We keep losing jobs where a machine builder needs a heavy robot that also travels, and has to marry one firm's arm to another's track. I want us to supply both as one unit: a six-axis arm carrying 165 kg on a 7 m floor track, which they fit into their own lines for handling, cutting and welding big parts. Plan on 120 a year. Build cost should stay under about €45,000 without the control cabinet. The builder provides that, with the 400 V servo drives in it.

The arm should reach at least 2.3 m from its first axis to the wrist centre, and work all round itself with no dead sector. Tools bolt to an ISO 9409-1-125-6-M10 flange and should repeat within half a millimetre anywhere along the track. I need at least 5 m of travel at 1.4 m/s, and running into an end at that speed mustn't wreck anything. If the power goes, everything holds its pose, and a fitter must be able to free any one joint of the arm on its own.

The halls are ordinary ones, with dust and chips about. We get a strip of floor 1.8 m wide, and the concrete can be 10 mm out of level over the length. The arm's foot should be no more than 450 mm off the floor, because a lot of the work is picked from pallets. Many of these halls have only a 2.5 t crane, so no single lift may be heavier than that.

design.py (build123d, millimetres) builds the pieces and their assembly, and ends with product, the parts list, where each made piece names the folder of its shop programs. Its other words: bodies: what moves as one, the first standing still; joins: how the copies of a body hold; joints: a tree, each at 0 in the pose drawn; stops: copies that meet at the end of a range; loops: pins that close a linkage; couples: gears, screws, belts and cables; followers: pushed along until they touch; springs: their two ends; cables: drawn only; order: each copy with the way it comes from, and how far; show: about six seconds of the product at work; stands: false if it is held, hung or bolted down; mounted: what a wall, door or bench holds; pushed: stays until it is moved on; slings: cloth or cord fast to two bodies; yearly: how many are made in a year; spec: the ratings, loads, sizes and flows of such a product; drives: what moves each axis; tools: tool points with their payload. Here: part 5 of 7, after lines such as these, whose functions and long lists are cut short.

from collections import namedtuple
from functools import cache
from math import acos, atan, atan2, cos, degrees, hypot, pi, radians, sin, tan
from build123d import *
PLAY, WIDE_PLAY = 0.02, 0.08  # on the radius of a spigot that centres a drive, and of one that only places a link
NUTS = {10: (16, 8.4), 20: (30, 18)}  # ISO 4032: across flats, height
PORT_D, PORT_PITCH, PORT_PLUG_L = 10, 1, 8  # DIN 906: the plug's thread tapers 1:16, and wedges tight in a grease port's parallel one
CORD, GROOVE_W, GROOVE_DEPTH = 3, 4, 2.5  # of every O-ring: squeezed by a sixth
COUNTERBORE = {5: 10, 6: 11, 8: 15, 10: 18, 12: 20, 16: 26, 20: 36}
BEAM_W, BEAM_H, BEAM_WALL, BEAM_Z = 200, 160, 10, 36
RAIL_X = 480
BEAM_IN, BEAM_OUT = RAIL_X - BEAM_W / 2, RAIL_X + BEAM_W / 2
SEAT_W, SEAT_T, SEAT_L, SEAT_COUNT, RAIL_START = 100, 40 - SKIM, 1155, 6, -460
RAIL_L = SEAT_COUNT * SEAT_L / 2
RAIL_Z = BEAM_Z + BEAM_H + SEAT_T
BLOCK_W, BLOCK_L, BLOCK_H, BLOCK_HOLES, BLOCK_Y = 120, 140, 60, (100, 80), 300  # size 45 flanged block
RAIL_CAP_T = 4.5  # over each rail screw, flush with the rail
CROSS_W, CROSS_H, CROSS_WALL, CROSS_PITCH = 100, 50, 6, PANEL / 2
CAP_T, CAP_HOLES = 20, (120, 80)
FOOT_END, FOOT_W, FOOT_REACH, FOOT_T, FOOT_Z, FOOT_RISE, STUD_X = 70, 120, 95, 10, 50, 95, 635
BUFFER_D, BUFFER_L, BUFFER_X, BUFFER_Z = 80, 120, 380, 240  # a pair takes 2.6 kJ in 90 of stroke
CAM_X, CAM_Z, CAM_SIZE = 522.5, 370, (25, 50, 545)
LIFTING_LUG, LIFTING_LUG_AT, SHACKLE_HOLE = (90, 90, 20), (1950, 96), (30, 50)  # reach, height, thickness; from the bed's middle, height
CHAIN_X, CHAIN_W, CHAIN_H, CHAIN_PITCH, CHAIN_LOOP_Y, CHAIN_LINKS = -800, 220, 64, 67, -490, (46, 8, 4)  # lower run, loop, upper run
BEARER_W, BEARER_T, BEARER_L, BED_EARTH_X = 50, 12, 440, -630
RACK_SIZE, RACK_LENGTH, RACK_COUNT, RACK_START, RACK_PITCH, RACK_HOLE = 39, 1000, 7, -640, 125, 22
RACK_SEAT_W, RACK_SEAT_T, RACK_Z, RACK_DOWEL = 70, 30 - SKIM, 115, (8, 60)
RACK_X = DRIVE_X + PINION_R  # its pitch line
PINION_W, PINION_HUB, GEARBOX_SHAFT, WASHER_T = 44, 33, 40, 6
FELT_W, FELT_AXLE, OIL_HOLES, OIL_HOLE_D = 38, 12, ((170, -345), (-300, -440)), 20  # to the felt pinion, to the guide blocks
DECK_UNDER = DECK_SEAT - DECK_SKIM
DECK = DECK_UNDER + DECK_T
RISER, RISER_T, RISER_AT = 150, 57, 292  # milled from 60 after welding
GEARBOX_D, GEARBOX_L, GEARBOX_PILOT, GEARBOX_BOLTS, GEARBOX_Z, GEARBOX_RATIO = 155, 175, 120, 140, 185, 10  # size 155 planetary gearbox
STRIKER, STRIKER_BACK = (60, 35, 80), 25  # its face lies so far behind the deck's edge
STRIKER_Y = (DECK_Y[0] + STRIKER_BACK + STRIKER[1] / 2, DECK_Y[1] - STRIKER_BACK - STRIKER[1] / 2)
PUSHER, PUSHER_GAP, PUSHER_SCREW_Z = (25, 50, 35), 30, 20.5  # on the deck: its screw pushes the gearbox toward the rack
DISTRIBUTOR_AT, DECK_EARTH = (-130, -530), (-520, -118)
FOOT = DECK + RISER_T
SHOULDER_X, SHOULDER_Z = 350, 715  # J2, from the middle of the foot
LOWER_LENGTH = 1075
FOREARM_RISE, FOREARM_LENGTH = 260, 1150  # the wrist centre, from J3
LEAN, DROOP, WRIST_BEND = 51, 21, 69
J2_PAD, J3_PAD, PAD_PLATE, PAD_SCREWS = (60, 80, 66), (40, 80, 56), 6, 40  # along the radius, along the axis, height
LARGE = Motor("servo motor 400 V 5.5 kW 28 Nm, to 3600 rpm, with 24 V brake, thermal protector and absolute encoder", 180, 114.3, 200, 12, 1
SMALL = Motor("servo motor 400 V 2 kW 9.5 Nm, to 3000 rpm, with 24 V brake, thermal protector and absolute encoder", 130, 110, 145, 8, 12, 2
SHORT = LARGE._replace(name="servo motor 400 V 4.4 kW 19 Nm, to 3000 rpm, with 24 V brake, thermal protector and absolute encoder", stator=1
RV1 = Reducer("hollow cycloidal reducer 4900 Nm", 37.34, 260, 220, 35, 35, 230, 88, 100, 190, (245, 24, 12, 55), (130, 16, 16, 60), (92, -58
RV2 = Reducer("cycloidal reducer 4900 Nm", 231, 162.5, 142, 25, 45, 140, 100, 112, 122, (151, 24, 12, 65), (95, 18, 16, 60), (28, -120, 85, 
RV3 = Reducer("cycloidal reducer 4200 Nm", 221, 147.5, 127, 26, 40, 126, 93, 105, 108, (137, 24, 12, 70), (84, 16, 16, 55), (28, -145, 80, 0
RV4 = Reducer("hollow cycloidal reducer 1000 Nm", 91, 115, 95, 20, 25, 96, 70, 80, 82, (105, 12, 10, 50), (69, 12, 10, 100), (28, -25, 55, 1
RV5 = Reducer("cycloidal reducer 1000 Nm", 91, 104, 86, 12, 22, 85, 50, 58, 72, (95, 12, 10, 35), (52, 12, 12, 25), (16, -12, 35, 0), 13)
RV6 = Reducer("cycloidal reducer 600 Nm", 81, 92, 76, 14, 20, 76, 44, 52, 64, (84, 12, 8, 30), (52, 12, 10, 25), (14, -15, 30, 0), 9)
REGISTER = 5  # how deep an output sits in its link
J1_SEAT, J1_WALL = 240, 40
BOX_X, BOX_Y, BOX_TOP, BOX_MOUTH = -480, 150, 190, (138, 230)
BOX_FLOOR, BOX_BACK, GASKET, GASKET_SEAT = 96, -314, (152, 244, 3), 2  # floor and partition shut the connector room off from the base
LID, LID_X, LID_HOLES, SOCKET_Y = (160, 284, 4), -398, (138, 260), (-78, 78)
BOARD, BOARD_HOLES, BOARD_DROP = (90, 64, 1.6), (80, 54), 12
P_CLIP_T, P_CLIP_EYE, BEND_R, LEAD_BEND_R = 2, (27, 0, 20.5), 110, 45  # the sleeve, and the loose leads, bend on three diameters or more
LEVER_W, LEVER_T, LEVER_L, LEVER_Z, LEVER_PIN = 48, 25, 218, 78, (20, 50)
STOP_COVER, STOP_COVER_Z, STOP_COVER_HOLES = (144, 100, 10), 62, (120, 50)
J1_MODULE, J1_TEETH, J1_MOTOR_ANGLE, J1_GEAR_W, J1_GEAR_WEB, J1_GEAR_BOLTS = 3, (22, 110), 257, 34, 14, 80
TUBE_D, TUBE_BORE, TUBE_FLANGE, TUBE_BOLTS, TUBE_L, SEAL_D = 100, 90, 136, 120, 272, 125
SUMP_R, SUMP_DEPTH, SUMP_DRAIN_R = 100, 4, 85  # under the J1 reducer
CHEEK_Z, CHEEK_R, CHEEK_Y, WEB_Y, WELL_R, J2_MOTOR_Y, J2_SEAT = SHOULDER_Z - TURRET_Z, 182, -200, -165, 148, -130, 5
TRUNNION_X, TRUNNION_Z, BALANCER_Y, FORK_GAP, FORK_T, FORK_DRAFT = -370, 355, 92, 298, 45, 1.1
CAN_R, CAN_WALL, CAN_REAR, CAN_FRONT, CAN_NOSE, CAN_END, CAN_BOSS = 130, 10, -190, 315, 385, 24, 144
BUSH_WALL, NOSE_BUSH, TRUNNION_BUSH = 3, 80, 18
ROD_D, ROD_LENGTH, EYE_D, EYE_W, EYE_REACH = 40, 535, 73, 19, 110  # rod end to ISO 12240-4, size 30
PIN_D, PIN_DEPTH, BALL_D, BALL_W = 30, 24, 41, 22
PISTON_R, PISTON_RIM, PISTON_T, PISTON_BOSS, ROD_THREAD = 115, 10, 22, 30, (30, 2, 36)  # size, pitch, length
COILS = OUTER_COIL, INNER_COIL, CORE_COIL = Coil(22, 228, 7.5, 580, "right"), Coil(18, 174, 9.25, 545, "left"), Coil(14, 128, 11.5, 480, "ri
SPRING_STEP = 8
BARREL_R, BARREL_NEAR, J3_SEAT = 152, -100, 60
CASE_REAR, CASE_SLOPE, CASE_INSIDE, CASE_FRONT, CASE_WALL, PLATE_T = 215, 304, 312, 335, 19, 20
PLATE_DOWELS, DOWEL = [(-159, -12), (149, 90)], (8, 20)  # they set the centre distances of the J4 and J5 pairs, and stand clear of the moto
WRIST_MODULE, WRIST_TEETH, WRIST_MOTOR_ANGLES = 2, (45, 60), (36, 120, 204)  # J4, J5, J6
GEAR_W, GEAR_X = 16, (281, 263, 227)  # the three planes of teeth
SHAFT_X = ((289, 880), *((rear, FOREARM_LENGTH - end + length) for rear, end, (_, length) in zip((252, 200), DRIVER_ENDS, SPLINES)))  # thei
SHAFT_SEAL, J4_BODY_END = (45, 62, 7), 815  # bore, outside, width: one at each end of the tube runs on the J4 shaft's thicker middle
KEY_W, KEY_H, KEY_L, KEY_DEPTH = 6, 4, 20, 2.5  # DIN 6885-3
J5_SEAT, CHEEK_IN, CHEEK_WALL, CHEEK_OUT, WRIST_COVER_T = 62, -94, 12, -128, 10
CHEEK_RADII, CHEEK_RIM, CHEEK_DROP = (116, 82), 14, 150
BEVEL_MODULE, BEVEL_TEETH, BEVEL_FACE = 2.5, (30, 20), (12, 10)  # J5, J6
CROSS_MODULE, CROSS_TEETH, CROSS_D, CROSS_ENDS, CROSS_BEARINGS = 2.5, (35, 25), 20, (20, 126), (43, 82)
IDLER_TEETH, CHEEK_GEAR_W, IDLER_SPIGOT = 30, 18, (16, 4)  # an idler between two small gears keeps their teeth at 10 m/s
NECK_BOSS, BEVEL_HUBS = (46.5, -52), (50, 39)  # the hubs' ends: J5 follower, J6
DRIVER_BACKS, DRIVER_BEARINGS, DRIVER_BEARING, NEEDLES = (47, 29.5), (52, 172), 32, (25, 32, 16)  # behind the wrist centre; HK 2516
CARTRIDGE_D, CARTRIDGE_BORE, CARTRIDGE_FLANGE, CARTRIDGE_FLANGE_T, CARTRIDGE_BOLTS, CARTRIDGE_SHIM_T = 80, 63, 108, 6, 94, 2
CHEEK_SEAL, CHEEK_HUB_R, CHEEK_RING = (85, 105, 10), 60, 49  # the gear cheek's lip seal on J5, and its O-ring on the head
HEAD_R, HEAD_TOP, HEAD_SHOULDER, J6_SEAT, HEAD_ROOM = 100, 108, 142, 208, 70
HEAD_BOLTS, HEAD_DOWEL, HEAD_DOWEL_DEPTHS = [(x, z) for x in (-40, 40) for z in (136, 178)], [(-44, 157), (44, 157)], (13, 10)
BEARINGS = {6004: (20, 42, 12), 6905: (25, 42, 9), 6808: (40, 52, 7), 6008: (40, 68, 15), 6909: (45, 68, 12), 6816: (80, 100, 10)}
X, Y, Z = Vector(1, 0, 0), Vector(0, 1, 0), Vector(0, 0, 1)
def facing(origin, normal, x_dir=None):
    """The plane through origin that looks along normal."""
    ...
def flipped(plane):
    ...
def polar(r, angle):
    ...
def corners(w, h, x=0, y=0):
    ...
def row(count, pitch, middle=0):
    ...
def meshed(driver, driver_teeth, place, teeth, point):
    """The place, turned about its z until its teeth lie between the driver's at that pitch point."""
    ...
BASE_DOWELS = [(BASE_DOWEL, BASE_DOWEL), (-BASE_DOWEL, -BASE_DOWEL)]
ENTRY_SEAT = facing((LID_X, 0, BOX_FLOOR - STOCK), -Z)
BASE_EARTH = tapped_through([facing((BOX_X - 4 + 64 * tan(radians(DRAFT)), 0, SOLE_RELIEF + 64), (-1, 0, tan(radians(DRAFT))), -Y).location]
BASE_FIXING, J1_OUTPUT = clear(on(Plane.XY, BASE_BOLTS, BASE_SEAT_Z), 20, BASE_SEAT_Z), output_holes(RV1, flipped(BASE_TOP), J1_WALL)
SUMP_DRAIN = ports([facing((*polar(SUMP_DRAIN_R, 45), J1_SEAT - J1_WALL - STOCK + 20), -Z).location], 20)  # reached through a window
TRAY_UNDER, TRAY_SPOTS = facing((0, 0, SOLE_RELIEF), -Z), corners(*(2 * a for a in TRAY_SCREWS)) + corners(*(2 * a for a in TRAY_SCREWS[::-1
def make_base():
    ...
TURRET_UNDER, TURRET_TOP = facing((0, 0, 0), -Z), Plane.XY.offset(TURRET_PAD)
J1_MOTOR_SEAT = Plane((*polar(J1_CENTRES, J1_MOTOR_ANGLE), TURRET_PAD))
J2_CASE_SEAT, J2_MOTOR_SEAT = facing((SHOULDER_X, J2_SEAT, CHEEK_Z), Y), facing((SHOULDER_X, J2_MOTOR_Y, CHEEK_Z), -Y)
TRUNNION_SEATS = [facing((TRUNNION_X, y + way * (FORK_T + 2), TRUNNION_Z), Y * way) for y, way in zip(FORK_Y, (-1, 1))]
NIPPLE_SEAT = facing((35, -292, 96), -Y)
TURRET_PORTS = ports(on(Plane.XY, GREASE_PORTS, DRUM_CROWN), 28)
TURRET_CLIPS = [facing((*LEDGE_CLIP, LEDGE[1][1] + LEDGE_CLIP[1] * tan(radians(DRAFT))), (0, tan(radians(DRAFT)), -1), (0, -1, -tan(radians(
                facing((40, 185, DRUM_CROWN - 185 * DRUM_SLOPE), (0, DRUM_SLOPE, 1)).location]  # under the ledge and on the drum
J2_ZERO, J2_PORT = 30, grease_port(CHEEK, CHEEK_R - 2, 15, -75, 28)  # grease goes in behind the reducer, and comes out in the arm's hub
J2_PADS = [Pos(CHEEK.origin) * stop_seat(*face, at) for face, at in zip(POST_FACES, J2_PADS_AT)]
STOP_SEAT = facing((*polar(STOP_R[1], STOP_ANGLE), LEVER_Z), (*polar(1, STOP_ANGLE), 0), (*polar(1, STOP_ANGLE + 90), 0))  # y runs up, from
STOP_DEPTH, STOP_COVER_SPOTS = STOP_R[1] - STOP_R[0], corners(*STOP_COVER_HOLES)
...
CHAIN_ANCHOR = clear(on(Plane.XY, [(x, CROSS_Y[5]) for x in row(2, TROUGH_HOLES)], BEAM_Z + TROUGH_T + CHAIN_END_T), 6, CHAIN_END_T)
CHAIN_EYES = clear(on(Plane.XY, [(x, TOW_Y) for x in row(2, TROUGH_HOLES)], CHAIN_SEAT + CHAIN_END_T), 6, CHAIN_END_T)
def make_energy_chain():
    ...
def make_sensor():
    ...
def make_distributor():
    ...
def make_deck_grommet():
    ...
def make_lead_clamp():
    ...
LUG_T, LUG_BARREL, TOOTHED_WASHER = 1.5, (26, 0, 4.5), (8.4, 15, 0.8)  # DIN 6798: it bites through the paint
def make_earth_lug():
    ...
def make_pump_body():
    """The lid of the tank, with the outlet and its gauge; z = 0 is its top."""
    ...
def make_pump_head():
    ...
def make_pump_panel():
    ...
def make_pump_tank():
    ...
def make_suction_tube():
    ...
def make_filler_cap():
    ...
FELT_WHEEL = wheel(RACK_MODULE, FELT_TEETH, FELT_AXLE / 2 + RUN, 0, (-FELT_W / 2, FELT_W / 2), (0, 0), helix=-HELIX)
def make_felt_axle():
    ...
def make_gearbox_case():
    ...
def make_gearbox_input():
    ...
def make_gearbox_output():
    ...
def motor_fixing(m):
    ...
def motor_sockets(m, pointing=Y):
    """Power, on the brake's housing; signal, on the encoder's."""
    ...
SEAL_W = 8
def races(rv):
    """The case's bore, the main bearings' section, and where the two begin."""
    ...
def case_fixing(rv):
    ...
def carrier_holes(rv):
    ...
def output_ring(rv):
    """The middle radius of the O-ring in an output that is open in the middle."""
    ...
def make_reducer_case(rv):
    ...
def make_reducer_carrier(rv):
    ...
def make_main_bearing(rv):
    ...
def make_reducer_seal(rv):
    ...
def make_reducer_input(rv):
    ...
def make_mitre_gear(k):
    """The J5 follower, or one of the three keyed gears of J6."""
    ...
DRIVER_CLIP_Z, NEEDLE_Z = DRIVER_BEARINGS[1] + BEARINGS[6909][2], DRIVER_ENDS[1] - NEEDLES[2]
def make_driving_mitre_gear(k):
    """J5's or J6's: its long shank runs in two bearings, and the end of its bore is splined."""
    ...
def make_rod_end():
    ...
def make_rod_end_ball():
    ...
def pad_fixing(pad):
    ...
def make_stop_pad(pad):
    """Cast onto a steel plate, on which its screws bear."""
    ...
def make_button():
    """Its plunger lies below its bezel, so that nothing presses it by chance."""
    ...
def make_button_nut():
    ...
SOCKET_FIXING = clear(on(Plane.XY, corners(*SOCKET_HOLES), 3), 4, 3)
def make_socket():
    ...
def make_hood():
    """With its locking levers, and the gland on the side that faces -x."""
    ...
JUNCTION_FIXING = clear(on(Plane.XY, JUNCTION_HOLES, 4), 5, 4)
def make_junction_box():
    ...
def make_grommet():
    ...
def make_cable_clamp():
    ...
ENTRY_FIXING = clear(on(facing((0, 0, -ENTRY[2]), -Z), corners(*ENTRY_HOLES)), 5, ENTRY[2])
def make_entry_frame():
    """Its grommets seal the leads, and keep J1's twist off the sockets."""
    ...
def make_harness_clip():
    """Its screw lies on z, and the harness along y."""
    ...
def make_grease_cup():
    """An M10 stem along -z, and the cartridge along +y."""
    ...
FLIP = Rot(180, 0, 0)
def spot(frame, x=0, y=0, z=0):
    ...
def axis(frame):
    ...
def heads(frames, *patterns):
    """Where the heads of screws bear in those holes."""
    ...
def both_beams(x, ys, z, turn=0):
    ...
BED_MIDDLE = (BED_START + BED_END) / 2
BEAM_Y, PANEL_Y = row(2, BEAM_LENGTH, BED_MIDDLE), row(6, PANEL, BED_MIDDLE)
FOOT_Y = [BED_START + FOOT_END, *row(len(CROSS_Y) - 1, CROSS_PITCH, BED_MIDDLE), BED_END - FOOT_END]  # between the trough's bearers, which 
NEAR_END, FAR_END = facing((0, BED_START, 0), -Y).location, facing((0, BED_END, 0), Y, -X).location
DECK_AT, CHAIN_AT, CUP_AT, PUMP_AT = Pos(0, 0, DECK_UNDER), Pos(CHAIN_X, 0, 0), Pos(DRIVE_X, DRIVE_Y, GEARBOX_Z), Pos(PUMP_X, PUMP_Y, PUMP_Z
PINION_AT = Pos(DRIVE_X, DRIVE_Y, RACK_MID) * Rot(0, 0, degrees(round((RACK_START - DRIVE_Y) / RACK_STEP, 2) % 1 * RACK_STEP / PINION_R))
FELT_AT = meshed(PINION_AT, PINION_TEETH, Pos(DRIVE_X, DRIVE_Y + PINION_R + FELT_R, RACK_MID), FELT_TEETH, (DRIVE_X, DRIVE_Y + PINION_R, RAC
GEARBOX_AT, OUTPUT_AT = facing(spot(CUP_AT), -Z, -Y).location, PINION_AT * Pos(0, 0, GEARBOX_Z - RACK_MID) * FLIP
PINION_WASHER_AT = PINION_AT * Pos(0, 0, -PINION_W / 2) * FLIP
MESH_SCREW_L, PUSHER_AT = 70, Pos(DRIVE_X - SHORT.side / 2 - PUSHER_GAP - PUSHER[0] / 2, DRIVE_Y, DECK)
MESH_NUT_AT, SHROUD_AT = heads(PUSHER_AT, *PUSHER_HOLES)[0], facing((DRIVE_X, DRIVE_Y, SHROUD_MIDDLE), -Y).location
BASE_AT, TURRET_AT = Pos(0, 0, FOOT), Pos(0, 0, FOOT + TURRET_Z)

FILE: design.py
ARM_AT = Plane((SHOULDER_X, 0, FOOT + SHOULDER_Z), (-sin(radians(LEAN)), 0, cos(radians(LEAN))), Y).location
ELBOW_AT = Pos(spot(ARM_AT, LOWER_LENGTH)) * Rot(0, DROOP, 0)
FOREARM_AT, WRIST_AT = ELBOW_AT * J4_AXIS.location, ELBOW_AT * Pos(FOREARM_LENGTH, 0, FOREARM_RISE)
HEAD_AT = WRIST_AT * Rot(0, WRIST_BEND - 90, 0)
FLANGE_AT = HEAD_AT * J6_CASE_SEAT.offset(RV6.face).location
GEAR_CHEEK_AT, DRIVE_CHEEK_AT = (HEAD_AT * facing((0, y, 0), Y * way, -Z).location for y, way in ((CHEEK_IN, -1), (HEAD_FAR, 1)))
LID_AT, GUIDE_TUBE_AT, CENTRE_GEAR_AT = BASE_AT * Pos(LID_X, 0, BOX_TOP), TURRET_AT * TURRET_TOP.location, TURRET_AT * Pos(0, 0, J1_GEAR_Z)
BOARD_AT, JUNCTION_PLACE, PLATE_AT = LID_AT * Pos(0, 0, LID[2] - BOARD_DROP) * FLIP, ELBOW_AT * JUNCTION_SEAT.location, FOREARM_AT * Pos(0, 0, MOTOR_FACE)
EARTHS_AT = [Pos(BED_EARTH_X, CROSS_Y[5], BEAM_Z) * Rot(0, 0, 90), Pos(*DECK_EARTH, DECK) * Rot(0, 0, 180), *heads(BASE_AT, BASE_EARTH)]  # bed, deck, base
ENTRY_AT, TRAY_AT, STOP_AT = BASE_AT * Pos(ENTRY_SEAT.origin), BASE_AT * TRAY_UNDER.location, TURRET_AT * STOP_SEAT.location
HUB_COVERS_AT = [ARM_AT * top.location for top in ARM_TOPS]

# ---- Balancer
TRUNNION, ROD_PIN_AT = spot(TURRET_AT, TRUNNION_X, BALANCER_Y, TRUNNION_Z), ARM_AT * PIN_SEAT.location
PULL = Vector(spot(ROD_PIN_AT).X, BALANCER_Y, spot(ROD_PIN_AT).Z) - TRUNNION
CAN_AT = Plane(TRUNNION, PULL, PULL.cross(Y)).location
CAN_AXIS, EYE_AT, CAN_CAP_AT = CAN_AT * ALONG_X.location, CAN_AT * Pos(PULL.length, 0, 0), CAN_AT * CAN_BACK.location
PISTON_X = PULL.length - EYE_REACH - ROD_LENGTH - PISTON_BOSS
PISTON_AT = CAN_AXIS * Pos(0, 0, PISTON_X)
SPRINGS_AT = [PISTON_AT * Pos(0, 0, SPRING_STEP * k) for k in range(len(COILS))]

# ---- Reducers: case and carrier, J1 to J6
REDUCERS = (RV1, RV2, RV3, RV4, RV5, RV6)
CASES_AT = [TURRET_AT * TURRET_UNDER.location, TURRET_AT * J2_CASE_SEAT.location, ELBOW_AT * J3_CASE_SEAT.location, FOREARM_AT * J4_CASE_SEAT.location,
            WRIST_AT * J5_CASE_SEAT.location, HEAD_AT * J6_CASE_SEAT.location]
CARRIERS_AT = [CASES_AT[0], ARM_AT * Pos(0, 0, J2_SEAT), ARM_AT * Pos(LOWER_LENGTH, 0, J3_SEAT), CASES_AT[3],
               DRIVE_CHEEK_AT * Pos(0, 0, REGISTER - RV5.face), CASES_AT[5]]

# ---- Motors, J1 to J6 and the track; each rotor is turned so that its pinion meshes
MOTORS = (LARGE, LARGE, LARGE, SMALL, SMALL, SMALL, SHORT)
MOTORS_AT = [
    TURRET_AT * facing(J1_MOTOR_SEAT.origin, -Z, -Y).location, TURRET_AT * facing(J2_MOTOR_SEAT.origin, Y, -X).location,
    ELBOW_AT * flipped(J3_MOTOR_SEAT).location,
    *(PLATE_AT * Pos(*at) * Rot(0, 0, turn) for at, turn in zip(WRIST_MOTORS, (90, 180, 180))), GEARBOX_AT * Pos(0, 0, -GEARBOX_L),
]
PLUGS_POINT = (-Y, -Y, -Y, Z, Z, Z, -Y)
WHEELS_AT, SHAFTS_AT = ([FOREARM_AT * Pos(0, 0, x) for x in xs] for xs in (GEAR_X, [rear for rear, _ in SHAFT_X]))
ROTORS_AT = [
    meshed(CENTRE_GEAR_AT, J1_TEETH[1], MOTORS_AT[0], J1_TEETH[0], spot(TURRET_AT, *polar(J1_MODULE * J1_TEETH[1] / 2, J1_MOTOR_ANGLE))), *MOTORS_AT[1:3],
    *(meshed(PLATE_AT, WRIST_TEETH[1], at, WRIST_TEETH[0], spot(PLATE_AT, *polar(WRIST_MODULE * WRIST_TEETH[1] / 2, a))) for at,
      a in zip(MOTORS_AT[3:6], WRIST_MOTOR_ANGLES)), MOTORS_AT[6],
]


# ---- Wrist gears, in the order in which they drive each other
def mitre_mate(driver, teeth, place):
    return meshed(driver, teeth, place, teeth, spot(driver) + (axis(driver) + axis(place)) * (BEVEL_MODULE * teeth / 2))


def other_end(place):
    """From a cross shaft's mitre gear to its spur gear, and back."""
    return place * Pos(0, 0, CROSS_ENDS[1]) * FLIP


DRIVERS_AT = WRIST_AT * facing((0, 0, 0), -X).location
J5_MITRE_AT, UPPER_MITRE_AT = (mitre_mate(DRIVERS_AT, teeth, WRIST_AT * facing((0, 0, 0), Y * way).location) for teeth, way in zip(BEVEL_TEETH, (1, -1)))
UPPER_SHAFT_AT = other_end(UPPER_MITRE_AT)
IDLER_AT = meshed(UPPER_SHAFT_AT, CROSS_TEETH[0], HEAD_AT * facing((0, -CROSS_ENDS[1], -IDLER_X), Y).location, IDLER_TEETH,
                  spot(HEAD_AT, z=-CROSS_MODULE * CROSS_TEETH[0] / 2))
LOWER_SHAFT_AT = meshed(IDLER_AT, IDLER_TEETH, HEAD_AT * facing((0, -CROSS_ENDS[1], -CHEEK_DROP), Y).location, CROSS_TEETH[1],
                        spot(HEAD_AT, z=CROSS_MODULE * CROSS_TEETH[1] / 2 - CHEEK_DROP))
J6_MITRE_AT = mitre_mate(other_end(LOWER_SHAFT_AT), BEVEL_TEETH[1], HEAD_AT * facing((0, 0, -CHEEK_DROP), -Z).location)
INPUTS_AT = [CASES_AT[0], MOTORS_AT[1] * Pos(0, 0, J2_SEAT - J2_MOTOR_Y), CASES_AT[2], CASES_AT[3], J5_MITRE_AT * Pos(0, 0, J5_SEAT),
             J6_MITRE_AT * Pos(0, 0, J6_SEAT - CHEEK_DROP)]
PINIONS = dict(zip((0, 3, 4, 5), (J1_PINION, *WRIST_PINIONS)))  # by their motors
PINION_CAPS_AT = {k: ROTORS_AT[k] * Pos(0, 0, max(z for _, z in g.blank)) for k, g in PINIONS.items()}
RETAINER_AT = PLATE_AT * Pos(0, 0, PLATE_T)
KEYED = list(zip([*SHAFTS_AT, UPPER_SHAFT_AT, LOWER_SHAFT_AT], [*WRIST_SHAFTS, CROSS_SHAFT, CROSS_SHAFT]))
BEARINGS_AT = {
    6008: [FOREARM_AT * Pos(0, 0, CASE_FRONT - REGISTER - BEARINGS[6008][2])],
    6004: [SHAFTS_AT[2] * Pos(0, 0, J6_BEARING), *(at * Pos(0, 0, z) for at in (UPPER_SHAFT_AT, LOWER_SHAFT_AT) for z in (CROSS_COLLAR[0] - BEARINGS[6004][2], CROSS_COLLAR[1])),
           IDLER_AT * Pos(0, 0, IDLER_SEAT[1])],
    6808: [WHEELS_AT[0]],
    6909: [DRIVERS_AT * Pos(0, 0, z) for z in DRIVER_BEARINGS],
    6905: [DRIVERS_AT * Pos(0, 0, DRIVER_BEARING)],
    6816: [GEAR_CHEEK_AT],
}


def pin_pair(places, depth):
    """A round dowel, so deep in its hole, and a diamond pin on its collar; x runs along the line between them."""
    return [facing(spot(p, z=z), axis(p), spot(places[1]) - spot(places[0])).location for p, z in zip(places, (-depth, 0))]


CHEEK_PINS = [pin_pair([HEAD_AT * p for p in on_head(side, HEAD_DOWEL)], depth) for side, depth in zip(HEAD_SIDES, HEAD_DOWEL_DEPTHS)]
PLATE_PINS = pin_pair([ELBOW_AT * p for p in ELBOW_DOWELS.places], DOWEL[1] / 2)

# ---- Pieces that come more than once
AT = {
    "Beam": both_beams(RAIL_X, BEAM_Y, BEAM_Z + BEAM_H / 2),
    "Beam cap": [end * Pos(x, BEAM_Z + BEAM_H / 2, -CAP_T) for end in (NEAR_END, FAR_END) for x in (RAIL_X, -RAIL_X)],
    "Rail seat": both_beams(RAIL_X, row(SEAT_COUNT, SEAT_L, RAIL_START + RAIL_L), BEAM_Z + BEAM_H),
    "Rack seat": [Pos(RACK_SEAT_X, RACK_START + RACK_LENGTH * (k + 0.5), RACK_Z - RACK_SEAT_T) for k in range(RACK_COUNT)],
    "Cross member": [Pos(0, y, BEAM_Z + CROSS_H / 2) for y in CROSS_Y],
    "Trough bearer": [Pos(BEARER_X, y, BEAM_Z - BEARER_T) for y in CROSS_Y[:6]],
    "Foot": both_beams(BEAM_OUT + FOOT_REACH / 2, FOOT_Y, FOOT_Z, -90),
    "Lifting lug": [at * Rot(90, 0, 0) * Pos(0, 0, -LIFTING_LUG[2] / 2) for at in both_beams(BEAM_OUT, row(2, 2 * LIFTING_LUG_AT[0], BED_MIDDLE), LIFTING_LUG_AT[1])],
    "Foot pad": both_beams(STUD_X, FOOT_Y, 0),
    "Levelling nut": both_beams(STUD_X, FOOT_Y, FOOT_Z - NUTS[20][1]),
    "Lock nut": both_beams(STUD_X, FOOT_Y, FOOT_Z + FOOT_T),
    "Rail": both_beams(RAIL_X, row(2, RAIL_L, RAIL_START + RAIL_L), RAIL_Z),
    "Rail cap": [at * p * Pos(0, 0, -RAIL_CAP_T) for at in both_beams(RAIL_X, row(2, RAIL_L, RAIL_START + RAIL_L), RAIL_Z) for p in RAIL_FIXING.places],
    "Rack": [Pos(RACK_X, RACK_START + RACK_LENGTH * k, RACK_MID) for k in range(RACK_COUNT)],
    "Rack dowel": [Pos(RACK_X, RACK_START + RACK_LENGTH * k, RACK_MID - RACK_DOWEL[1]) * p for k in range(RACK_COUNT) for p in RACK_PINS.places],
    "Buffer": [end * Pos(x, BUFFER_Z) * FLIP for end in (NEAR_END, FAR_END) for x in (BUFFER_X, -BUFFER_X)],
    "Limit cam": [end * Pos(x, CAM_Z) * FLIP for end, x in ((NEAR_END, CAM_X), (FAR_END, -CAM_X))],
    "Side guard": both_beams(BEAM_OUT, PANEL_Y, 0),
    "Bed cover": [Pos(0, y, COVER_Z) for y in PANEL_Y],
    "Chain trough": [Pos(CHAIN_X, y, BEAM_Z) for y in PANEL_Y[:3]],
    "Guide block": [Pos(x, y, RAIL_Z) for x, y in BLOCKS],
    "Rail scraper": [Pos(x, y + y / BLOCK_Y * BLOCK_L / 2, RAIL_Z) * Rot(0, 0, 90 - 90 * y / BLOCK_Y) for x, y in BLOCKS],
    "Rack brush": [SHROUD_AT * seat for seat in BRUSH_SEATS],
    "Riser": [Rot(0, 0, turn) * Pos(RISER_AT, RISER_AT, DECK) for turn in range(0, 360, 90)],
    "Striker": [Pos(x, y, DECK_UNDER - STRIKER[2]) for y in STRIKER_Y for x in (BUFFER_X, -BUFFER_X)],
    "Cup washer": heads(DECK_AT, CUP_FIXING),
    "Limit switch": SENSORS_AT,
    "Deck grommet": [Pos(x, y, DECK) for x, y in OIL_HOLES],
    "Lead clamp": LEAD_CLAMPS_AT,
    "Toothed washer": EARTHS_AT,
    "Earth lug": [at * Pos(0, 0, TOOTHED_WASHER[2]) for at in EARTHS_AT],
    "Harness clip": [*(TURRET_AT * clip for clip in TURRET_CLIPS), ELBOW_AT * ELBOW_CLIP],
    "J2 stop pad": [TURRET_AT * pad for pad in J2_PADS],
    "J3 stop pad": [ELBOW_AT * pad for pad in J3_PADS],
    "Release button": [LID_AT * Pos(x, y, LID[2]) for x, y in BUTTONS],
    "Button nut": [LID_AT * Pos(x, y) * FLIP for x, y in BUTTONS],
    "Base dowel": [Pos(x, y, FOOT - 20) for x, y in BASE_DOWELS],
    "Base socket": [LID_AT * Pos(0, y, LID[2]) for y in SOCKET_Y],
    "Connector hood": [LID_AT * Pos(0, y, LID[2]) for y in SOCKET_Y],
    "Standoff": [LID_AT * Pos(x, y, LID[2]) * FLIP for x, y in corners(*BOARD_HOLES)],
    "Trunnion pin": [TURRET_AT * seat.location for seat in TRUNNION_SEATS],
    "Trunnion bush": [CAN_AT * side.offset(-TRUNNION_BUSH).location for side in CAN_SIDES],
    "Grommet": HUB_COVERS_AT,
    "Motor cap": [at * Pos(0, 0, -m.length) for m, at in zip(MOTORS, MOTORS_AT) if m is not SMALL],
    **{name: [at * motor_sockets(m, way)[0] for m, at, way in zip(MOTORS, MOTORS_AT, PLUGS_POINT) if (m is SMALL) == small]
       for name, small in (("Large power plug", False), ("Power plug", True))},
    "Signal plug": [at * motor_sockets(m, way)[1] for m, at, way in zip(MOTORS, MOTORS_AT, PLUGS_POINT)],
    "Key": [at * Pos(s.r - KEY_DEPTH, 0, z) for at, s in KEYED for z in s.keys],
    "J6 mitre gear": [UPPER_MITRE_AT, other_end(LOWER_SHAFT_AT), J6_MITRE_AT],
    "Mitre shim": [at * Pos(0, 0, BEVEL_HUBS[1]) for at in (UPPER_MITRE_AT, other_end(LOWER_SHAFT_AT), J6_MITRE_AT)],
    "Cross shaft": [UPPER_SHAFT_AT, LOWER_SHAFT_AT],
    "Cheek dowel": [dowel for dowel, _ in CHEEK_PINS],
    "Plate dowel": PLATE_PINS[:1],
    "Diamond pin": [pin for _, pin in (PLATE_PINS, *CHEEK_PINS)],
    "Wrist pinion cap": [PINION_CAPS_AT[k] for k in (3, 4, 5)],
    "Shaft seal": [FOREARM_AT * Pos(0, 0, z) for z in (SEAL_FLOORS[0] - SHAFT_SEAL[2], SEAL_FLOORS[1])],
    "Bonded seal": heads(GEAR_CHEEK_AT, GEAR_CHEEK_FIXING),
    **{f"J{k + 1} main bearing": [at * Pos(0, 0, z) for z in races(rv)[2]] for k, (rv, at) in enumerate(zip(REDUCERS, CASES_AT))},
    **{f"{kind} motor ring": [at * Pos(0, 0, CORD / 2 - GROOVE_DEPTH) for at in MOTORS_AT[k : k + 3]] for kind, k in (("Large", 0), ("Small", 3))},
    **{f"Bearing {number} {race} ring": places for number, places in BEARINGS_AT.items() for race in ("inner", "outer")},
}

# ---- Screws: standard, size, length, places
CAP, BUTTON, SUNK, GRUB, HEX = "ISO4762", "ISO7380", "ISO10642", "ISO4026", "ISO4017"
TAPER_PLUG = ("DIN906", PORT_D, PORT_PLUG_L)
ENDS = ((NEAR_END, end_plate_holes(1)), (FAR_END, end_plate_holes(-1)))
OUTPUTS = ((BASE_AT, J1_OUTPUT), (ARM_AT, J2_OUTPUT), (ARM_AT, J3_OUTPUT), (CARRIERS_AT[3], carrier_holes(RV4)), (DRIVE_CHEEK_AT, J5_OUTPUT),
           (FLANGE_AT, J6_OUTPUT))


def on_shaft(at, g, length):
    """A set screw whose tip bears on the shaft."""
    mouth = g.holes[0].places[0]
    return at * mouth * Pos(0, 0, min(r for r, _ in g.blank) + length - mouth.position.Y)


SCREWS = {
    "Levelling stud": ("ROD", 20, 90, both_beams(STUD_X, FOOT_Y, 92)),
    "Rail screw": (CAP, 12, 35, heads(AT["Rail"], RAIL_FIXING)),
    "Rack screw": (CAP, 10, 45, heads(AT["Rack"], RACK_FIXING)),
    **{name: (SUNK, size, length, [p for end, holes in ENDS for p in heads(end, holes[k])]) for k,
       (name, size, length) in enumerate((("End plate screw", 12, 40), ("Buffer screw", 12, 35), ("Cam screw", 10, 40)))},
    "Guard screw": (BUTTON, 6, 12, heads(AT["Side guard"], GUARD_FIXING)),
    "Bed cover screw": (BUTTON, 6, 10, heads(AT["Bed cover"], COVER_FIXING)),
    "Trough screw": (BUTTON, 6, 12, heads(AT["Chain trough"], TROUGH_FIXING)[:-2]),
    "Chain anchor screw": (BUTTON, 6, 20, heads(CHAIN_AT, CHAIN_ANCHOR)),
    "Chain tow screw": (BUTTON, 6, 16, heads(CHAIN_AT, CHAIN_EYES)),
    "Tow bracket screw": (CAP, 8, 20, heads(TOW_AT, TOW_FIXING)),
    "Guide block screw": (CAP, 12, 55, heads(DECK_AT, DECK_BLOCK_HOLES)),
    "Scraper screw": (CAP, 4, 10, heads(AT["Rail scraper"], SCRAPER_FIXING)),
    "Brush screw": (CAP, 4, 16, heads(AT["Rack brush"], BRUSH_FIXING)),
    "Cup screw": (CAP, 12, 55, [p * Pos(0, 0, 2.5) for p in AT["Cup washer"]]),
    "Mesh screw": (HEX, 10, MESH_SCREW_L, [MESH_NUT_AT * Pos(0, 0, MESH_SCREW_L - PUSHER_GAP - PUSHER[0])]),
    "Pinion guard screw": (BUTTON, 6, 12, heads(SHROUD_AT, SHROUD_FIXING)),
    "Lead clamp screw": (CAP, 5, 35, heads(LEAD_CLAMPS_AT, LEAD_CLAMP_FIXING)),
    "Earth screw": (CAP, 8, 12, [at * Pos(0, 0, LUG_T) for at in AT["Earth lug"]]),
    "Harness clip screw": (CAP, 6, 10, [at * Pos(0, 0, P_CLIP_T) for at in AT["Harness clip"]]),
    "Gearbox screw": (CAP, 10, 35, heads(CUP_AT, GEARBOX_FIXING)),
    "Pinion screw": (CAP, 12, 30, [PINION_WASHER_AT * Pos(0, 0, WASHER_T)]),
    "Bracket screw": (CAP, 8, 16, heads(PUMP_BRACKET_AT, PUMP_FOOT) + heads(SHIELD_AT, SHIELD_FOOT)),
    "Pump screw": (CAP, 6, 16, heads(PUMP_BRACKET_AT, PUMP_FIXING)),
    "Switch screw": (CAP, 5, 16, heads(SENSORS_AT, SENSOR_FIXING)),
    "Distributor screw": (CAP, 5, 30, heads(DISTRIBUTOR_PLACE, DISTRIBUTOR_FIXING)),
    "Base screw": (CAP, 20, 60, heads(BASE_AT, BASE_FIXING)),
    "Entry frame screw": (CAP, 5, 25, heads(ENTRY_AT, ENTRY_FIXING)),
    "Tray screw": (BUTTON, 6, 12, heads(TRAY_AT, TRAY_FIXING)),
    "Stop cover screw": (CAP, 10, 25, heads(STOP_AT, STOP_COVER_FIXING)),
    "Stop pad screw": (CAP, 8, 20, heads(AT["J2 stop pad"], pad_fixing(J2_PAD)) + heads(AT["J3 stop pad"], pad_fixing(J3_PAD))),
    "Sump plug": (*TAPER_PLUG, heads(BASE_AT, SUMP_DRAIN)),
    "Lid screw": (CAP, 6, 16, heads(LID_AT, LID_FIXING)),
    "Socket screw": (CAP, 4, 8, heads(AT["Base socket"], SOCKET_FIXING)),
    "Board screw": (CAP, 3, 6, heads(BOARD_AT, BOARD_FIXING)),
    "Centre gear screw": (CAP, 8, 25, heads(CENTRE_GEAR_AT, CENTRE_GEAR_FIXING)),
    **{f"J{k + 1} pinion screw": (CAP, MOTORS[k].centre[0], length, heads(at, cap_fixing(MOTORS[k]))) for (k, at),
       length in zip(PINION_CAPS_AT.items(), (30, 60, 40, 25))},
    "Guide tube screw": (CAP, 6, 16, heads(GUIDE_TUBE_AT, GUIDE_TUBE_FIXING)),

    "Grease plug": (*TAPER_PLUG, [p * Pos(0, 0, -1) for p in heads(TURRET_AT, TURRET_PORTS, J2_PORT)]),
    "Hub plug": (*TAPER_PLUG, heads(ARM_AT, ARM_PORTS)),
    "Balancer cap screw": (CAP, 10, 40, heads(CAN_CAP_AT, CAN_CAP_FIXING)),
    "Trunnion screw": (CAP, 8, 25, heads(AT["Trunnion pin"], TRUNNION_FIXING)),
    "Rod pin screw": (CAP, 16, 80, [ROD_PIN_AT * Pos(0, 0, PIN_HEAD[1])]),
    "Hub cover screw": (BUTTON, 6, 12, [p for at, holes in zip(HUB_COVERS_AT, HUB_FIXING) for p in heads(at, holes)]),
    "Gear case plug": (*TAPER_PLUG, [p * Pos(0, 0, -4) for p in heads(ELBOW_AT, ELBOW_PORTS)] + heads(ELBOW_AT, J3_PORT)),
    "Wrist plug": (*TAPER_PLUG, [p for at, holes in ((FOREARM_AT, FOREARM_PORTS), (WRIST_AT, WRIST_PORTS), (HEAD_AT, HEAD_PORTS),
                                                    (GEAR_CHEEK_AT, CHEEK_PORTS)) for p in heads(at, holes)]),
    "Idler screw": (SUNK, 8, 25, heads(GEAR_CHEEK_AT, IDLER_FIXING)),
    "Forearm screw": (CAP, 10, 45, heads(ELBOW_AT, FOREARM_FIXING)),
    "Motor plate screw": (CAP, 8, 25, heads(PLATE_AT, PLATE_FIXING)),
    "Junction box screw": (CAP, 5, 12, heads(JUNCTION_PLACE, JUNCTION_FIXING)),
    "Wrist set screw": (GRUB, 6, 6, [on_shaft(at, g, 6) for at, g in zip(WHEELS_AT[1:], (J5_WHEEL, J6_WHEEL))]),
    "Retainer screw": (SUNK, 4, 12, heads(RETAINER_AT, RETAINER_FIXING)),
    "Cartridge screw": (SUNK, 5, 20, heads(DRIVERS_AT, CARTRIDGE_FIXING)),
    "Gear cheek screw": (CAP, 8, 20, [at * Pos(0, 0, BONDED_SEAL[2]) for at in AT["Bonded seal"]]),
    "Drive cheek screw": (CAP, 16, 30, heads(DRIVE_CHEEK_AT, DRIVE_CHEEK_FIXING)),
    "Wrist cover screw": (CAP, 6, 16, heads(GEAR_CHEEK_AT * Pos(0, 0, CHEEK_T), WRIST_COVER_FIXING)),
    **{f"J{k + 1} case screw": (CAP, *rv.case_bolts[2:], heads(at, case_fixing(rv))) for k, (rv, at) in enumerate(zip(REDUCERS, CASES_AT))},
    **{f"J{k + 1} output screw": (CAP, *rv.out_bolts[2:], heads(*where)) for k, (rv, where) in enumerate(zip(REDUCERS, OUTPUTS))},
    **{f"{name} motor screw": (CAP, m.bolt, 25 if m is SMALL else 35, heads(at, motor_fixing(m))) for name, m,
       at in zip(("J1", "J2", "J3", "J4", "J5", "J6", "Track"), MOTORS, MOTORS_AT)},
}
AT.update({name: screw[3] for name, screw in SCREWS.items()})
MOTOR_KINDS = {"Large motor": (LARGE, slice(0, 3)), "Small motor": (SMALL, slice(3, 6)), "Track motor": (SHORT, slice(6, 7))}
AT.update({f"{kind} {part}": (ROTORS_AT if part == "rotor" else MOTORS_AT)[which] for kind, (_, which) in MOTOR_KINDS.items()
           for part in ("stator", "rotor", "brake", "encoder")})


def placed(name, piece):
    return [place * piece for place in AT[name]]


def screws(name):
    return placed(name, make_screw(*SCREWS[name][:3]))


if __name__ == "__main__":
    assembly = Compound(children=[
        *placed("Beam", make_beam()),  # Beam
        *placed("Beam cap", make_beam_cap()),  # Beam cap
        *placed("Rail seat", make_rail_seat()),  # Rail seat
        *placed("Rack seat", make_rack_seat()),  # Rack seat
        *placed("Cross member", make_cross_member()),  # Cross member
        *placed("Trough bearer", make_trough_bearer()),  # Trough bearer
        *placed("Foot", make_foot()),  # Foot
        *placed("Lifting lug", make_lifting_lug()),  # Lifting lug
        *placed("Foot pad", make_foot_pad()),  # Foot pad
        *placed("Levelling nut", make_nut(20)),  # Levelling nut
        *placed("Lock nut", make_nut(20)),  # Lock nut
        *placed("Rail cap", make_ring(0, COUNTERBORE[12] + BEARING_FIT, RAIL_CAP_T)),  # Rail cap
        *placed("Rail", make_rail()),  # Rail
        *placed("Rack", make_rack()),  # Rack
        *placed("Rack dowel", make_dowel(*RACK_DOWEL)),  # Rack dowel
        NEAR_END * make_near_end_plate(),  # Near end plate-1
        FAR_END * make_far_end_plate(),  # Far end plate-1
        *placed("Buffer", make_buffer()),  # Buffer
        *placed("Limit cam", make_limit_cam()),  # Limit cam
        *placed("Side guard", make_side_guard()),  # Side guard
        *placed("Bed cover", make_bed_cover()),  # Bed cover
        *placed("Chain trough", make_chain_trough()),  # Chain trough
        CHAIN_AT * make_energy_chain(),  # Energy chain-1
        *screws("Levelling stud"),  # Levelling stud
        *screws("Rail screw"),  # Rail screw
        *screws("Rack screw"),  # Rack screw
        *screws("End plate screw"),  # End plate screw
        *screws("Buffer screw"),  # Buffer screw
        *screws("Cam screw"),  # Cam screw
        *screws("Guard screw"),  # Guard screw
        *screws("Bed cover screw"),  # Bed cover screw
        *screws("Trough screw"),  # Trough screw
        *screws("Chain anchor screw"),  # Chain anchor screw
        DECK_AT * make_deck(),  # Deck-1
        *placed("Guide block", make_guide_block()),  # Guide block
        *placed("Riser", make_riser()),  # Riser
        *placed("Striker", make_striker()),  # Striker
        PUSHER_AT * make_pusher_block(),  # Pusher block-1
        CUP_AT * make_drive_cup(),  # Drive cup-1
        *placed("Cup washer", make_ring(13, 24, 2.5)),  # Cup washer
        MESH_NUT_AT * make_nut(10),  # Mesh nut-1
        SHROUD_AT * make_pinion_guard(),  # Pinion guard-1
        *placed("Toothed washer", make_ring(*TOOTHED_WASHER)),  # Toothed washer
        *placed("Deck grommet", make_deck_grommet()),  # Deck grommet
        *placed("Lead clamp", make_lead_clamp()),  # Lead clamp
        *placed("Earth lug", make_earth_lug()),  # Earth lug
        *placed("Harness clip", make_harness_clip()),  # Harness clip
        *screws("Pinion guard screw"),  # Pinion guard screw
        *screws("Lead clamp screw"),  # Lead clamp screw
        *screws("Earth screw"),  # Earth screw
        *screws("Harness clip screw"),  # Harness clip screw
        GEARBOX_AT * make_gearbox_case(),  # Gearbox case-1
        GEARBOX_AT * make_gearbox_input(),  # Gearbox input-1
        OUTPUT_AT * make_gearbox_output(),  # Gearbox output-1
        PINION_AT * make_track_pinion(),  # Track pinion-1
        PINION_WASHER_AT * make_pinion_washer(),  # Pinion washer-1
        FELT_AT * make_felt_axle(),  # Felt axle-1
        FELT_AT * gear(FELT_WHEEL),  # Felt pinion-1
        TOW_AT * make_tow_bracket(),  # Tow bracket-1
        SHIELD_AT * make_plug_shield(),  # Plug shield-1
        PUMP_BRACKET_AT * make_pump_bracket(),  # Pump bracket-1
        PUMP_AT * make_pump_body(),  # Pump body-1
        PUMP_AT * make_pump_head(),  # Pump head-1
        PUMP_AT * make_pump_panel(),  # Pump panel-1
        PUMP_AT * make_pump_tank(),  # Pump tank-1
        PUMP_AT * make_suction_tube(),  # Suction tube-1
        PUMP_AT * make_filler_cap(),  # Filler cap-1
        DISTRIBUTOR_PLACE * make_distributor(),  # Distributor-1
        *placed("Limit switch", make_sensor()),  # Limit switch
        *placed("Base dowel", make_dowel(16, 40)),  # Base dowel
        *screws("Chain tow screw"),  # Chain tow screw
        *screws("Tow bracket screw"),  # Tow bracket screw
        *placed("Rail scraper", make_rail_scraper()),  # Rail scraper
        *screws("Scraper screw"),  # Scraper screw
        *placed("Rack brush", make_rack_brush()),  # Rack brush
        *screws("Brush screw"),  # Brush screw
        *screws("Guide block screw"),  # Guide block screw
        *screws("Cup screw"),  # Cup screw
        *screws("Mesh screw"),  # Mesh screw
        *screws("Gearbox screw"),  # Gearbox screw
        *screws("Pinion screw"),  # Pinion screw
        *screws("Bracket screw"),  # Bracket screw
        *screws("Pump screw"),  # Pump screw
        *screws("Switch screw"),  # Switch screw
        *screws("Distributor screw"),  # Distributor screw
        *screws("Track motor screw"),  # Track motor screw
        BASE_AT * make_base(),  # Base-1
        LID_AT * make_base_lid(),  # Base lid-1
        *placed("Base socket", make_socket()),  # Base socket
        *placed("Connector hood", make_hood()),  # Connector hood
        *placed("Standoff", make_ring(3, 4.2, BOARD_DROP)),  # Standoff
        BOARD_AT * make_brake_board(),  # Brake board-1
        *placed("Release button", make_button()),  # Release button
        *placed("Button nut", make_button_nut()),  # Button nut
        LID_AT * Pos(0, 0, -GASKET_SEAT) * make_lid_gasket(),  # Lid gasket-1
        ENTRY_AT * make_entry_frame(),  # Entry frame-1
        *screws("Entry frame screw"),  # Entry frame screw
        TRAY_AT * make_cable_tray(),  # Cable tray-1
        *screws("Tray screw"),  # Tray screw
        *screws("Sump plug"),  # Sump plug
        BASE_AT * Pos(0, 0, J1_SEAT - SUMP_DEPTH - 12) * make_seal(TUBE_D, SEAL_D + RUBBER_FIT, 12),  # Tube seal-1
        *screws("Base screw"),  # Base screw
        *screws("Lid screw"),  # Lid screw
        *screws("Socket screw"),  # Socket screw
        *screws("Board screw"),  # Board screw
        TURRET_AT * make_turret(),  # Turret-1
        CENTRE_GEAR_AT * make_j1_centre_gear(),  # J1 centre gear-1
        ROTORS_AT[0] * make_j1_pinion(),  # J1 pinion-1
        GUIDE_TUBE_AT * make_guide_tube(),  # Guide tube-1
        GUIDE_TUBE_AT * make_cable_clamp(),  # Cable clamp-1
        TURRET_AT * NIPPLE_SEAT.location * make_grease_cup(),  # Grease cup-1
        STOP_AT * Pos(0, 0, -(STOP_DEPTH + LEVER_T) / 2) * make_stop_lever(),  # Stop lever-1
        STOP_AT * Pos(0, 0, STOP_COVER[2] - LEVER_PIN[1] - 2) * make_dowel(*LEVER_PIN),  # Lever pin-1
        STOP_AT * make_stop_cover(),  # Stop cover-1
        *screws("Stop cover screw"),  # Stop cover screw
        *placed("J2 stop pad", make_stop_pad(J2_PAD)),  # J2 stop pad
        *placed("J3 stop pad", make_stop_pad(J3_PAD)),  # J3 stop pad
        *screws("Stop pad screw"),  # Stop pad screw
        *screws("Centre gear screw"),  # Centre gear screw
        PINION_CAPS_AT[0] * make_j1_pinion_cap(),  # J1 pinion cap-1
        *screws("J1 pinion screw"),  # J1 pinion screw
        *screws("Guide tube screw"),  # Guide tube screw
        *screws("Grease plug"),  # Grease plug
        CAN_AT * make_balancer_can(),  # Balancer can-1
        CAN_CAP_AT * make_balancer_cap(),  # Balancer cap-1
        PISTON_AT * make_spring_piston(),  # Spring piston-1
        PISTON_AT * Pos(0, 0, PISTON_BOSS) * make_pull_rod(),  # Pull rod-1
        EYE_AT * make_rod_end(),  # Rod end-1
        ROD_PIN_AT * make_rod_end_ball(),  # Rod end ball-1
        SPRINGS_AT[0] * make_spring(OUTER_COIL),  # Outer spring-1
        SPRINGS_AT[1] * make_spring(INNER_COIL),  # Inner spring-1
        SPRINGS_AT[2] * make_spring(CORE_COIL),  # Core spring-1
        CAN_AXIS * Pos(0, 0, CAN_NOSE - NOSE_BUSH) * make_bush(ROD_D, ROD_D + 2 * BUSH_WALL, NOSE_BUSH),  # Rod bush-1
        *placed("Trunnion bush", make_ring(PIN_D + 2 * PLAY, PIN_D + 2 * BUSH_WALL + BUSH_FIT, TRUNNION_BUSH)),  # Trunnion bush
        *placed("Trunnion pin", make_trunnion_pin()),  # Trunnion pin
        ROD_PIN_AT * make_rod_pin(),  # Rod pin-1
        *screws("Balancer cap screw"),  # Balancer cap screw
        *screws("Trunnion screw"),  # Trunnion screw
        *screws("Rod pin screw"),  # Rod pin screw
        ARM_AT * make_lower_arm(),  # Lower arm-1
        HUB_COVERS_AT[0] * make_shoulder_cover(),  # Shoulder cover-1
        HUB_COVERS_AT[1] * make_elbow_cover(),  # Elbow cover-1
        *placed("Grommet", make_grommet()),  # Grommet
        *screws("Hub plug"),  # Hub plug
        *screws("Hub cover screw"),  # Hub cover screw
        ELBOW_AT * make_elbow_housing(),  # Elbow housing-1
        PLATE_AT * make_motor_plate(),  # Motor plate-1
        JUNCTION_PLACE * make_junction_box(),  # Junction box-1
        FOREARM_AT * make_forearm_tube(),  # Forearm tube-1
        ROTORS_AT[3] * make_j4_pinion(),  # J4 pinion-1
        WHEELS_AT[0] * make_j4_wheel(),  # J4 wheel-1
        SHAFTS_AT[0] * make_j4_shaft(),  # J4 shaft-1
        ROTORS_AT[4] * make_j5_pinion(),  # J5 pinion-1
        WHEELS_AT[1] * make_j5_wheel(),  # J5 wheel-1
        SHAFTS_AT[1] * make_j5_shaft(),  # J5 shaft-1
        ROTORS_AT[5] * make_j6_pinion(),  # J6 pinion-1
        WHEELS_AT[2] * make_j6_wheel(),  # J6 wheel-1
        SHAFTS_AT[2] * make_j6_shaft(),  # J6 shaft-1
        WHEELS_AT[2] * Pos(0, 0, GEAR_W) * make_thrust_ring(),  # Thrust ring-1
        *placed("Wrist pinion cap", make_wrist_pinion_cap()),  # Wrist pinion cap
        *screws("J4 pinion screw"),  # J4 pinion screw
        *screws("J5 pinion screw"),  # J5 pinion screw
        *screws("J6 pinion screw"),  # J6 pinion screw
        *placed("Plate dowel", make_dowel(*DOWEL)),  # Plate dowel
        *placed("Diamond pin", make_diamond_pin()),  # Diamond pin
        RETAINER_AT * make_bearing_retainer(),  # Bearing retainer-1
        *screws("Retainer screw"),  # Retainer screw
        BEARINGS_AT[6004][0] * FLIP * make_shaft_clip(20),  # J6 shaft circlip-1
        PLATE_AT * make_end_cap(),  # End cap-1
        *placed("Shaft seal", make_seal(SHAFT_SEAL[0], SHAFT_SEAL[1] + RUBBER_FIT, SHAFT_SEAL[2])),  # Shaft seal
        *placed("Key", make_key()),  # Key
        *screws("Gear case plug"),  # Gear case plug
        *screws("Wrist plug"),  # Wrist plug
        *screws("Forearm screw"),  # Forearm screw
        *screws("Motor plate screw"),  # Motor plate screw
        *screws("Junction box screw"),  # Junction box screw
        *screws("Wrist set screw"),  # Wrist set screw
        WRIST_AT * make_wrist_body(),  # Wrist body-1
        DRIVERS_AT * make_mitre_cartridge(),  # Mitre cartridge-1
        DRIVERS_AT * Pos(0, 0, CARTRIDGE_Z - CARTRIDGE_SHIM_T) * make_cartridge_shim(),  # Cartridge shim-1
        *screws("Cartridge screw"),  # Cartridge screw
        DRIVERS_AT * make_driving_mitre_gear(0),  # J5 driving mitre gear-1
        DRIVERS_AT * make_driving_mitre_gear(1),  # J6 driving mitre gear-1
        DRIVERS_AT * Pos(0, 0, DRIVER_BACKS[1]) * make_driver_shim(),  # Driver shim-1
        J5_MITRE_AT * make_mitre_gear(0),  # J5 driven mitre gear-1
        *placed("J6 mitre gear", make_mitre_gear(1)),  # J6 mitre gear
        *placed("Cross shaft", make_cross_shaft()),  # Cross shaft
        *placed("Mitre shim", make_mitre_shim()),  # Mitre shim
        DRIVERS_AT * Pos(0, 0, NEEDLE_Z) * make_ring(NEEDLES[0] + 2 * PLAY, NEEDLES[1] + BEARING_FIT, NEEDLES[2]),  # Needle bearing-1
        DRIVERS_AT * Pos(0, 0, DRIVER_CLIP_Z) * make_shaft_clip(45),  # Driver circlip-1
        WRIST_AT * WRIST_SIDE.location * make_circlip(),  # Circlip-1
        UPPER_SHAFT_AT * make_upper_cheek_gear(),  # Upper cheek gear-1
        IDLER_AT * make_cheek_idler(),  # Cheek idler-1
        GEAR_CHEEK_AT * IDLER_BORE.plane.location * make_idler_pin(),  # Idler pin-1
        IDLER_AT * Pos(0, 0, IDLER_CLIP) * make_circlip(),  # Idler circlip-1
        BEARINGS_AT[6004][5] * FLIP * make_shaft_clip(CROSS_D),  # Idler pin circlip-1
        *screws("Idler screw"),  # Idler screw
        LOWER_SHAFT_AT * make_lower_cheek_gear(),  # Lower cheek gear-1
        HEAD_AT * make_wrist_head(),  # Wrist head-1
        GEAR_CHEEK_AT * make_gear_cheek(),  # Gear cheek-1
        GEAR_CHEEK_AT * Pos(0, 0, CHEEK_T) * make_wrist_cover(),  # Wrist cover-1
        DRIVE_CHEEK_AT * make_drive_cheek(),  # Drive cheek-1
        FLANGE_AT * make_tool_flange(),  # Tool flange-1
        *placed("Cheek dowel", make_dowel(*DOWEL)),  # Cheek dowel
        GEAR_CHEEK_AT * FLIP * make_seal(CHEEK_SEAL[0], CHEEK_SEAL[1] + RUBBER_FIT, CHEEK_SEAL[2]),  # Cheek seal-1
        GEAR_CHEEK_AT * Pos(CHEEK_DROP, 0, GROOVE_DEPTH - CORD / 2) * make_o_ring(CHEEK_RING),  # Cheek ring-1
        *placed("Bonded seal", make_ring(*BONDED_SEAL)),  # Bonded seal
        *screws("Gear cheek screw"),  # Gear cheek screw
        *screws("Drive cheek screw"),  # Drive cheek screw
        *screws("Wrist cover screw"),  # Wrist cover screw
        *placed("Bearing 6008 inner ring", make_bearing_ring(6008, False)),  # Bearing 6008 inner ring
        *placed("Bearing 6008 outer ring", make_bearing_ring(6008, True)),  # Bearing 6008 outer ring
        *placed("Bearing 6004 inner ring", make_bearing_ring(6004, False)),  # Bearing 6004 inner ring
        *placed("Bearing 6004 outer ring", make_bearing_ring(6004, True)),  # Bearing 6004 outer ring
        *placed("Bearing 6905 inner ring", make_bearing_ring(6905, False)),  # Bearing 6905 inner ring
        *placed("Bearing 6905 outer ring", make_bearing_ring(6905, True)),  # Bearing 6905 outer ring
        *placed("Bearing 6909 inner ring", make_bearing_ring(6909, False)),  # Bearing 6909 inner ring
        *placed("Bearing 6909 outer ring", make_bearing_ring(6909, True)),  # Bearing 6909 outer ring
        *placed("Bearing 6808 inner ring", make_bearing_ring(6808, False)),  # Bearing 6808 inner ring
        *placed("Bearing 6808 outer ring", make_bearing_ring(6808, True)),  # Bearing 6808 outer ring
        *placed("Bearing 6816 inner ring", make_bearing_ring(6816, False)),  # Bearing 6816 inner ring
        *placed("Bearing 6816 outer ring", make_bearing_ring(6816, True)),  # Bearing 6816 outer ring
        CASES_AT[0] * make_reducer_case(RV1),  # J1 reducer case-1
        CARRIERS_AT[0] * make_reducer_carrier(RV1),  # J1 reducer carrier-1
        INPUTS_AT[0] * make_reducer_input(RV1),  # J1 reducer input-1
        *placed("J1 main bearing", make_main_bearing(RV1)),  # J1 main bearing
        CASES_AT[0] * Pos(0, 0, RV1.body_end - SEAL_W) * make_reducer_seal(RV1),  # J1 seal-1
        CASES_AT[0] * Pos(0, 0, -RV1.rear / 2) * make_o_ring(2 * (RV1.spigot - GROOVE_DEPTH)),  # J1 case ring-1
        CARRIERS_AT[0] * Pos(0, 0, RV1.face + CORD / 2 - GROOVE_DEPTH) * make_o_ring(2 * output_ring(RV1) - CORD),  # J1 output ring-1
        *screws("J1 case screw"),  # J1 case screw
        *screws("J1 output screw"),  # J1 output screw
        *screws("J1 motor screw"),  # J1 motor screw
        CASES_AT[1] * make_reducer_case(RV2),  # J2 reducer case-1
        CARRIERS_AT[1] * make_reducer_carrier(RV2),  # J2 reducer carrier-1
        INPUTS_AT[1] * make_reducer_input(RV2),  # J2 reducer input-1
        *placed("J2 main bearing", make_main_bearing(RV2)),  # J2 main bearing
        CASES_AT[1] * Pos(0, 0, RV2.body_end - SEAL_W) * make_reducer_seal(RV2),  # J2 seal-1
        CASES_AT[1] * Pos(0, 0, -RV2.rear / 2) * make_o_ring(2 * (RV2.spigot - GROOVE_DEPTH)),  # J2 case ring-1
        CARRIERS_AT[1] * Pos(0, 0, RV2.face + CORD / 2 - GROOVE_DEPTH) * make_o_ring(2 * output_ring(RV2) - CORD),  # J2 output ring-1
        *screws("J2 case screw"),  # J2 case screw
        *screws("J2 output screw"),  # J2 output screw
        *screws("J2 motor screw"),  # J2 motor screw
        CASES_AT[2] * make_reducer_case(RV3),  # J3 reducer case-1
        CARRIERS_AT[2] * make_reducer_carrier(RV3),  # J3 reducer carrier-1
        INPUTS_AT[2] * make_reducer_input(RV3),  # J3 reducer input-1
        *placed("J3 main bearing", make_main_bearing(RV3)),  # J3 main bearing
        CASES_AT[2] * Pos(0, 0, RV3.body_end - SEAL_W) * make_reducer_seal(RV3),  # J3 seal-1
        CASES_AT[2] * Pos(0, 0, -RV3.rear / 2) * make_o_ring(2 * (RV3.spigot - GROOVE_DEPTH)),  # J3 case ring-1
        CARRIERS_AT[2] * Pos(0, 0, RV3.face + CORD / 2 - GROOVE_DEPTH) * make_o_ring(2 * output_ring(RV3) - CORD),  # J3 output ring-1
        *screws("J3 case screw"),  # J3 case screw
        *screws("J3 output screw"),  # J3 output screw
        *screws("J3 motor screw"),  # J3 motor screw
        CASES_AT[3] * make_reducer_case(RV4),  # J4 reducer case-1
        CARRIERS_AT[3] * make_reducer_carrier(RV4),  # J4 reducer carrier-1
        INPUTS_AT[3] * make_reducer_input(RV4),  # J4 reducer input-1
        *placed("J4 main bearing", make_main_bearing(RV4)),  # J4 main bearing
        CASES_AT[3] * Pos(0, 0, RV4.body_end - SEAL_W) * make_reducer_seal(RV4),  # J4 seal-1
        CASES_AT[3] * Pos(0, 0, -RV4.rear / 2) * make_o_ring(2 * (RV4.spigot - GROOVE_DEPTH)),  # J4 case ring-1
        CARRIERS_AT[3] * Pos(0, 0, RV4.face + CORD / 2 - GROOVE_DEPTH) * make_o_ring(2 * output_ring(RV4) - CORD),  # J4 output ring-1
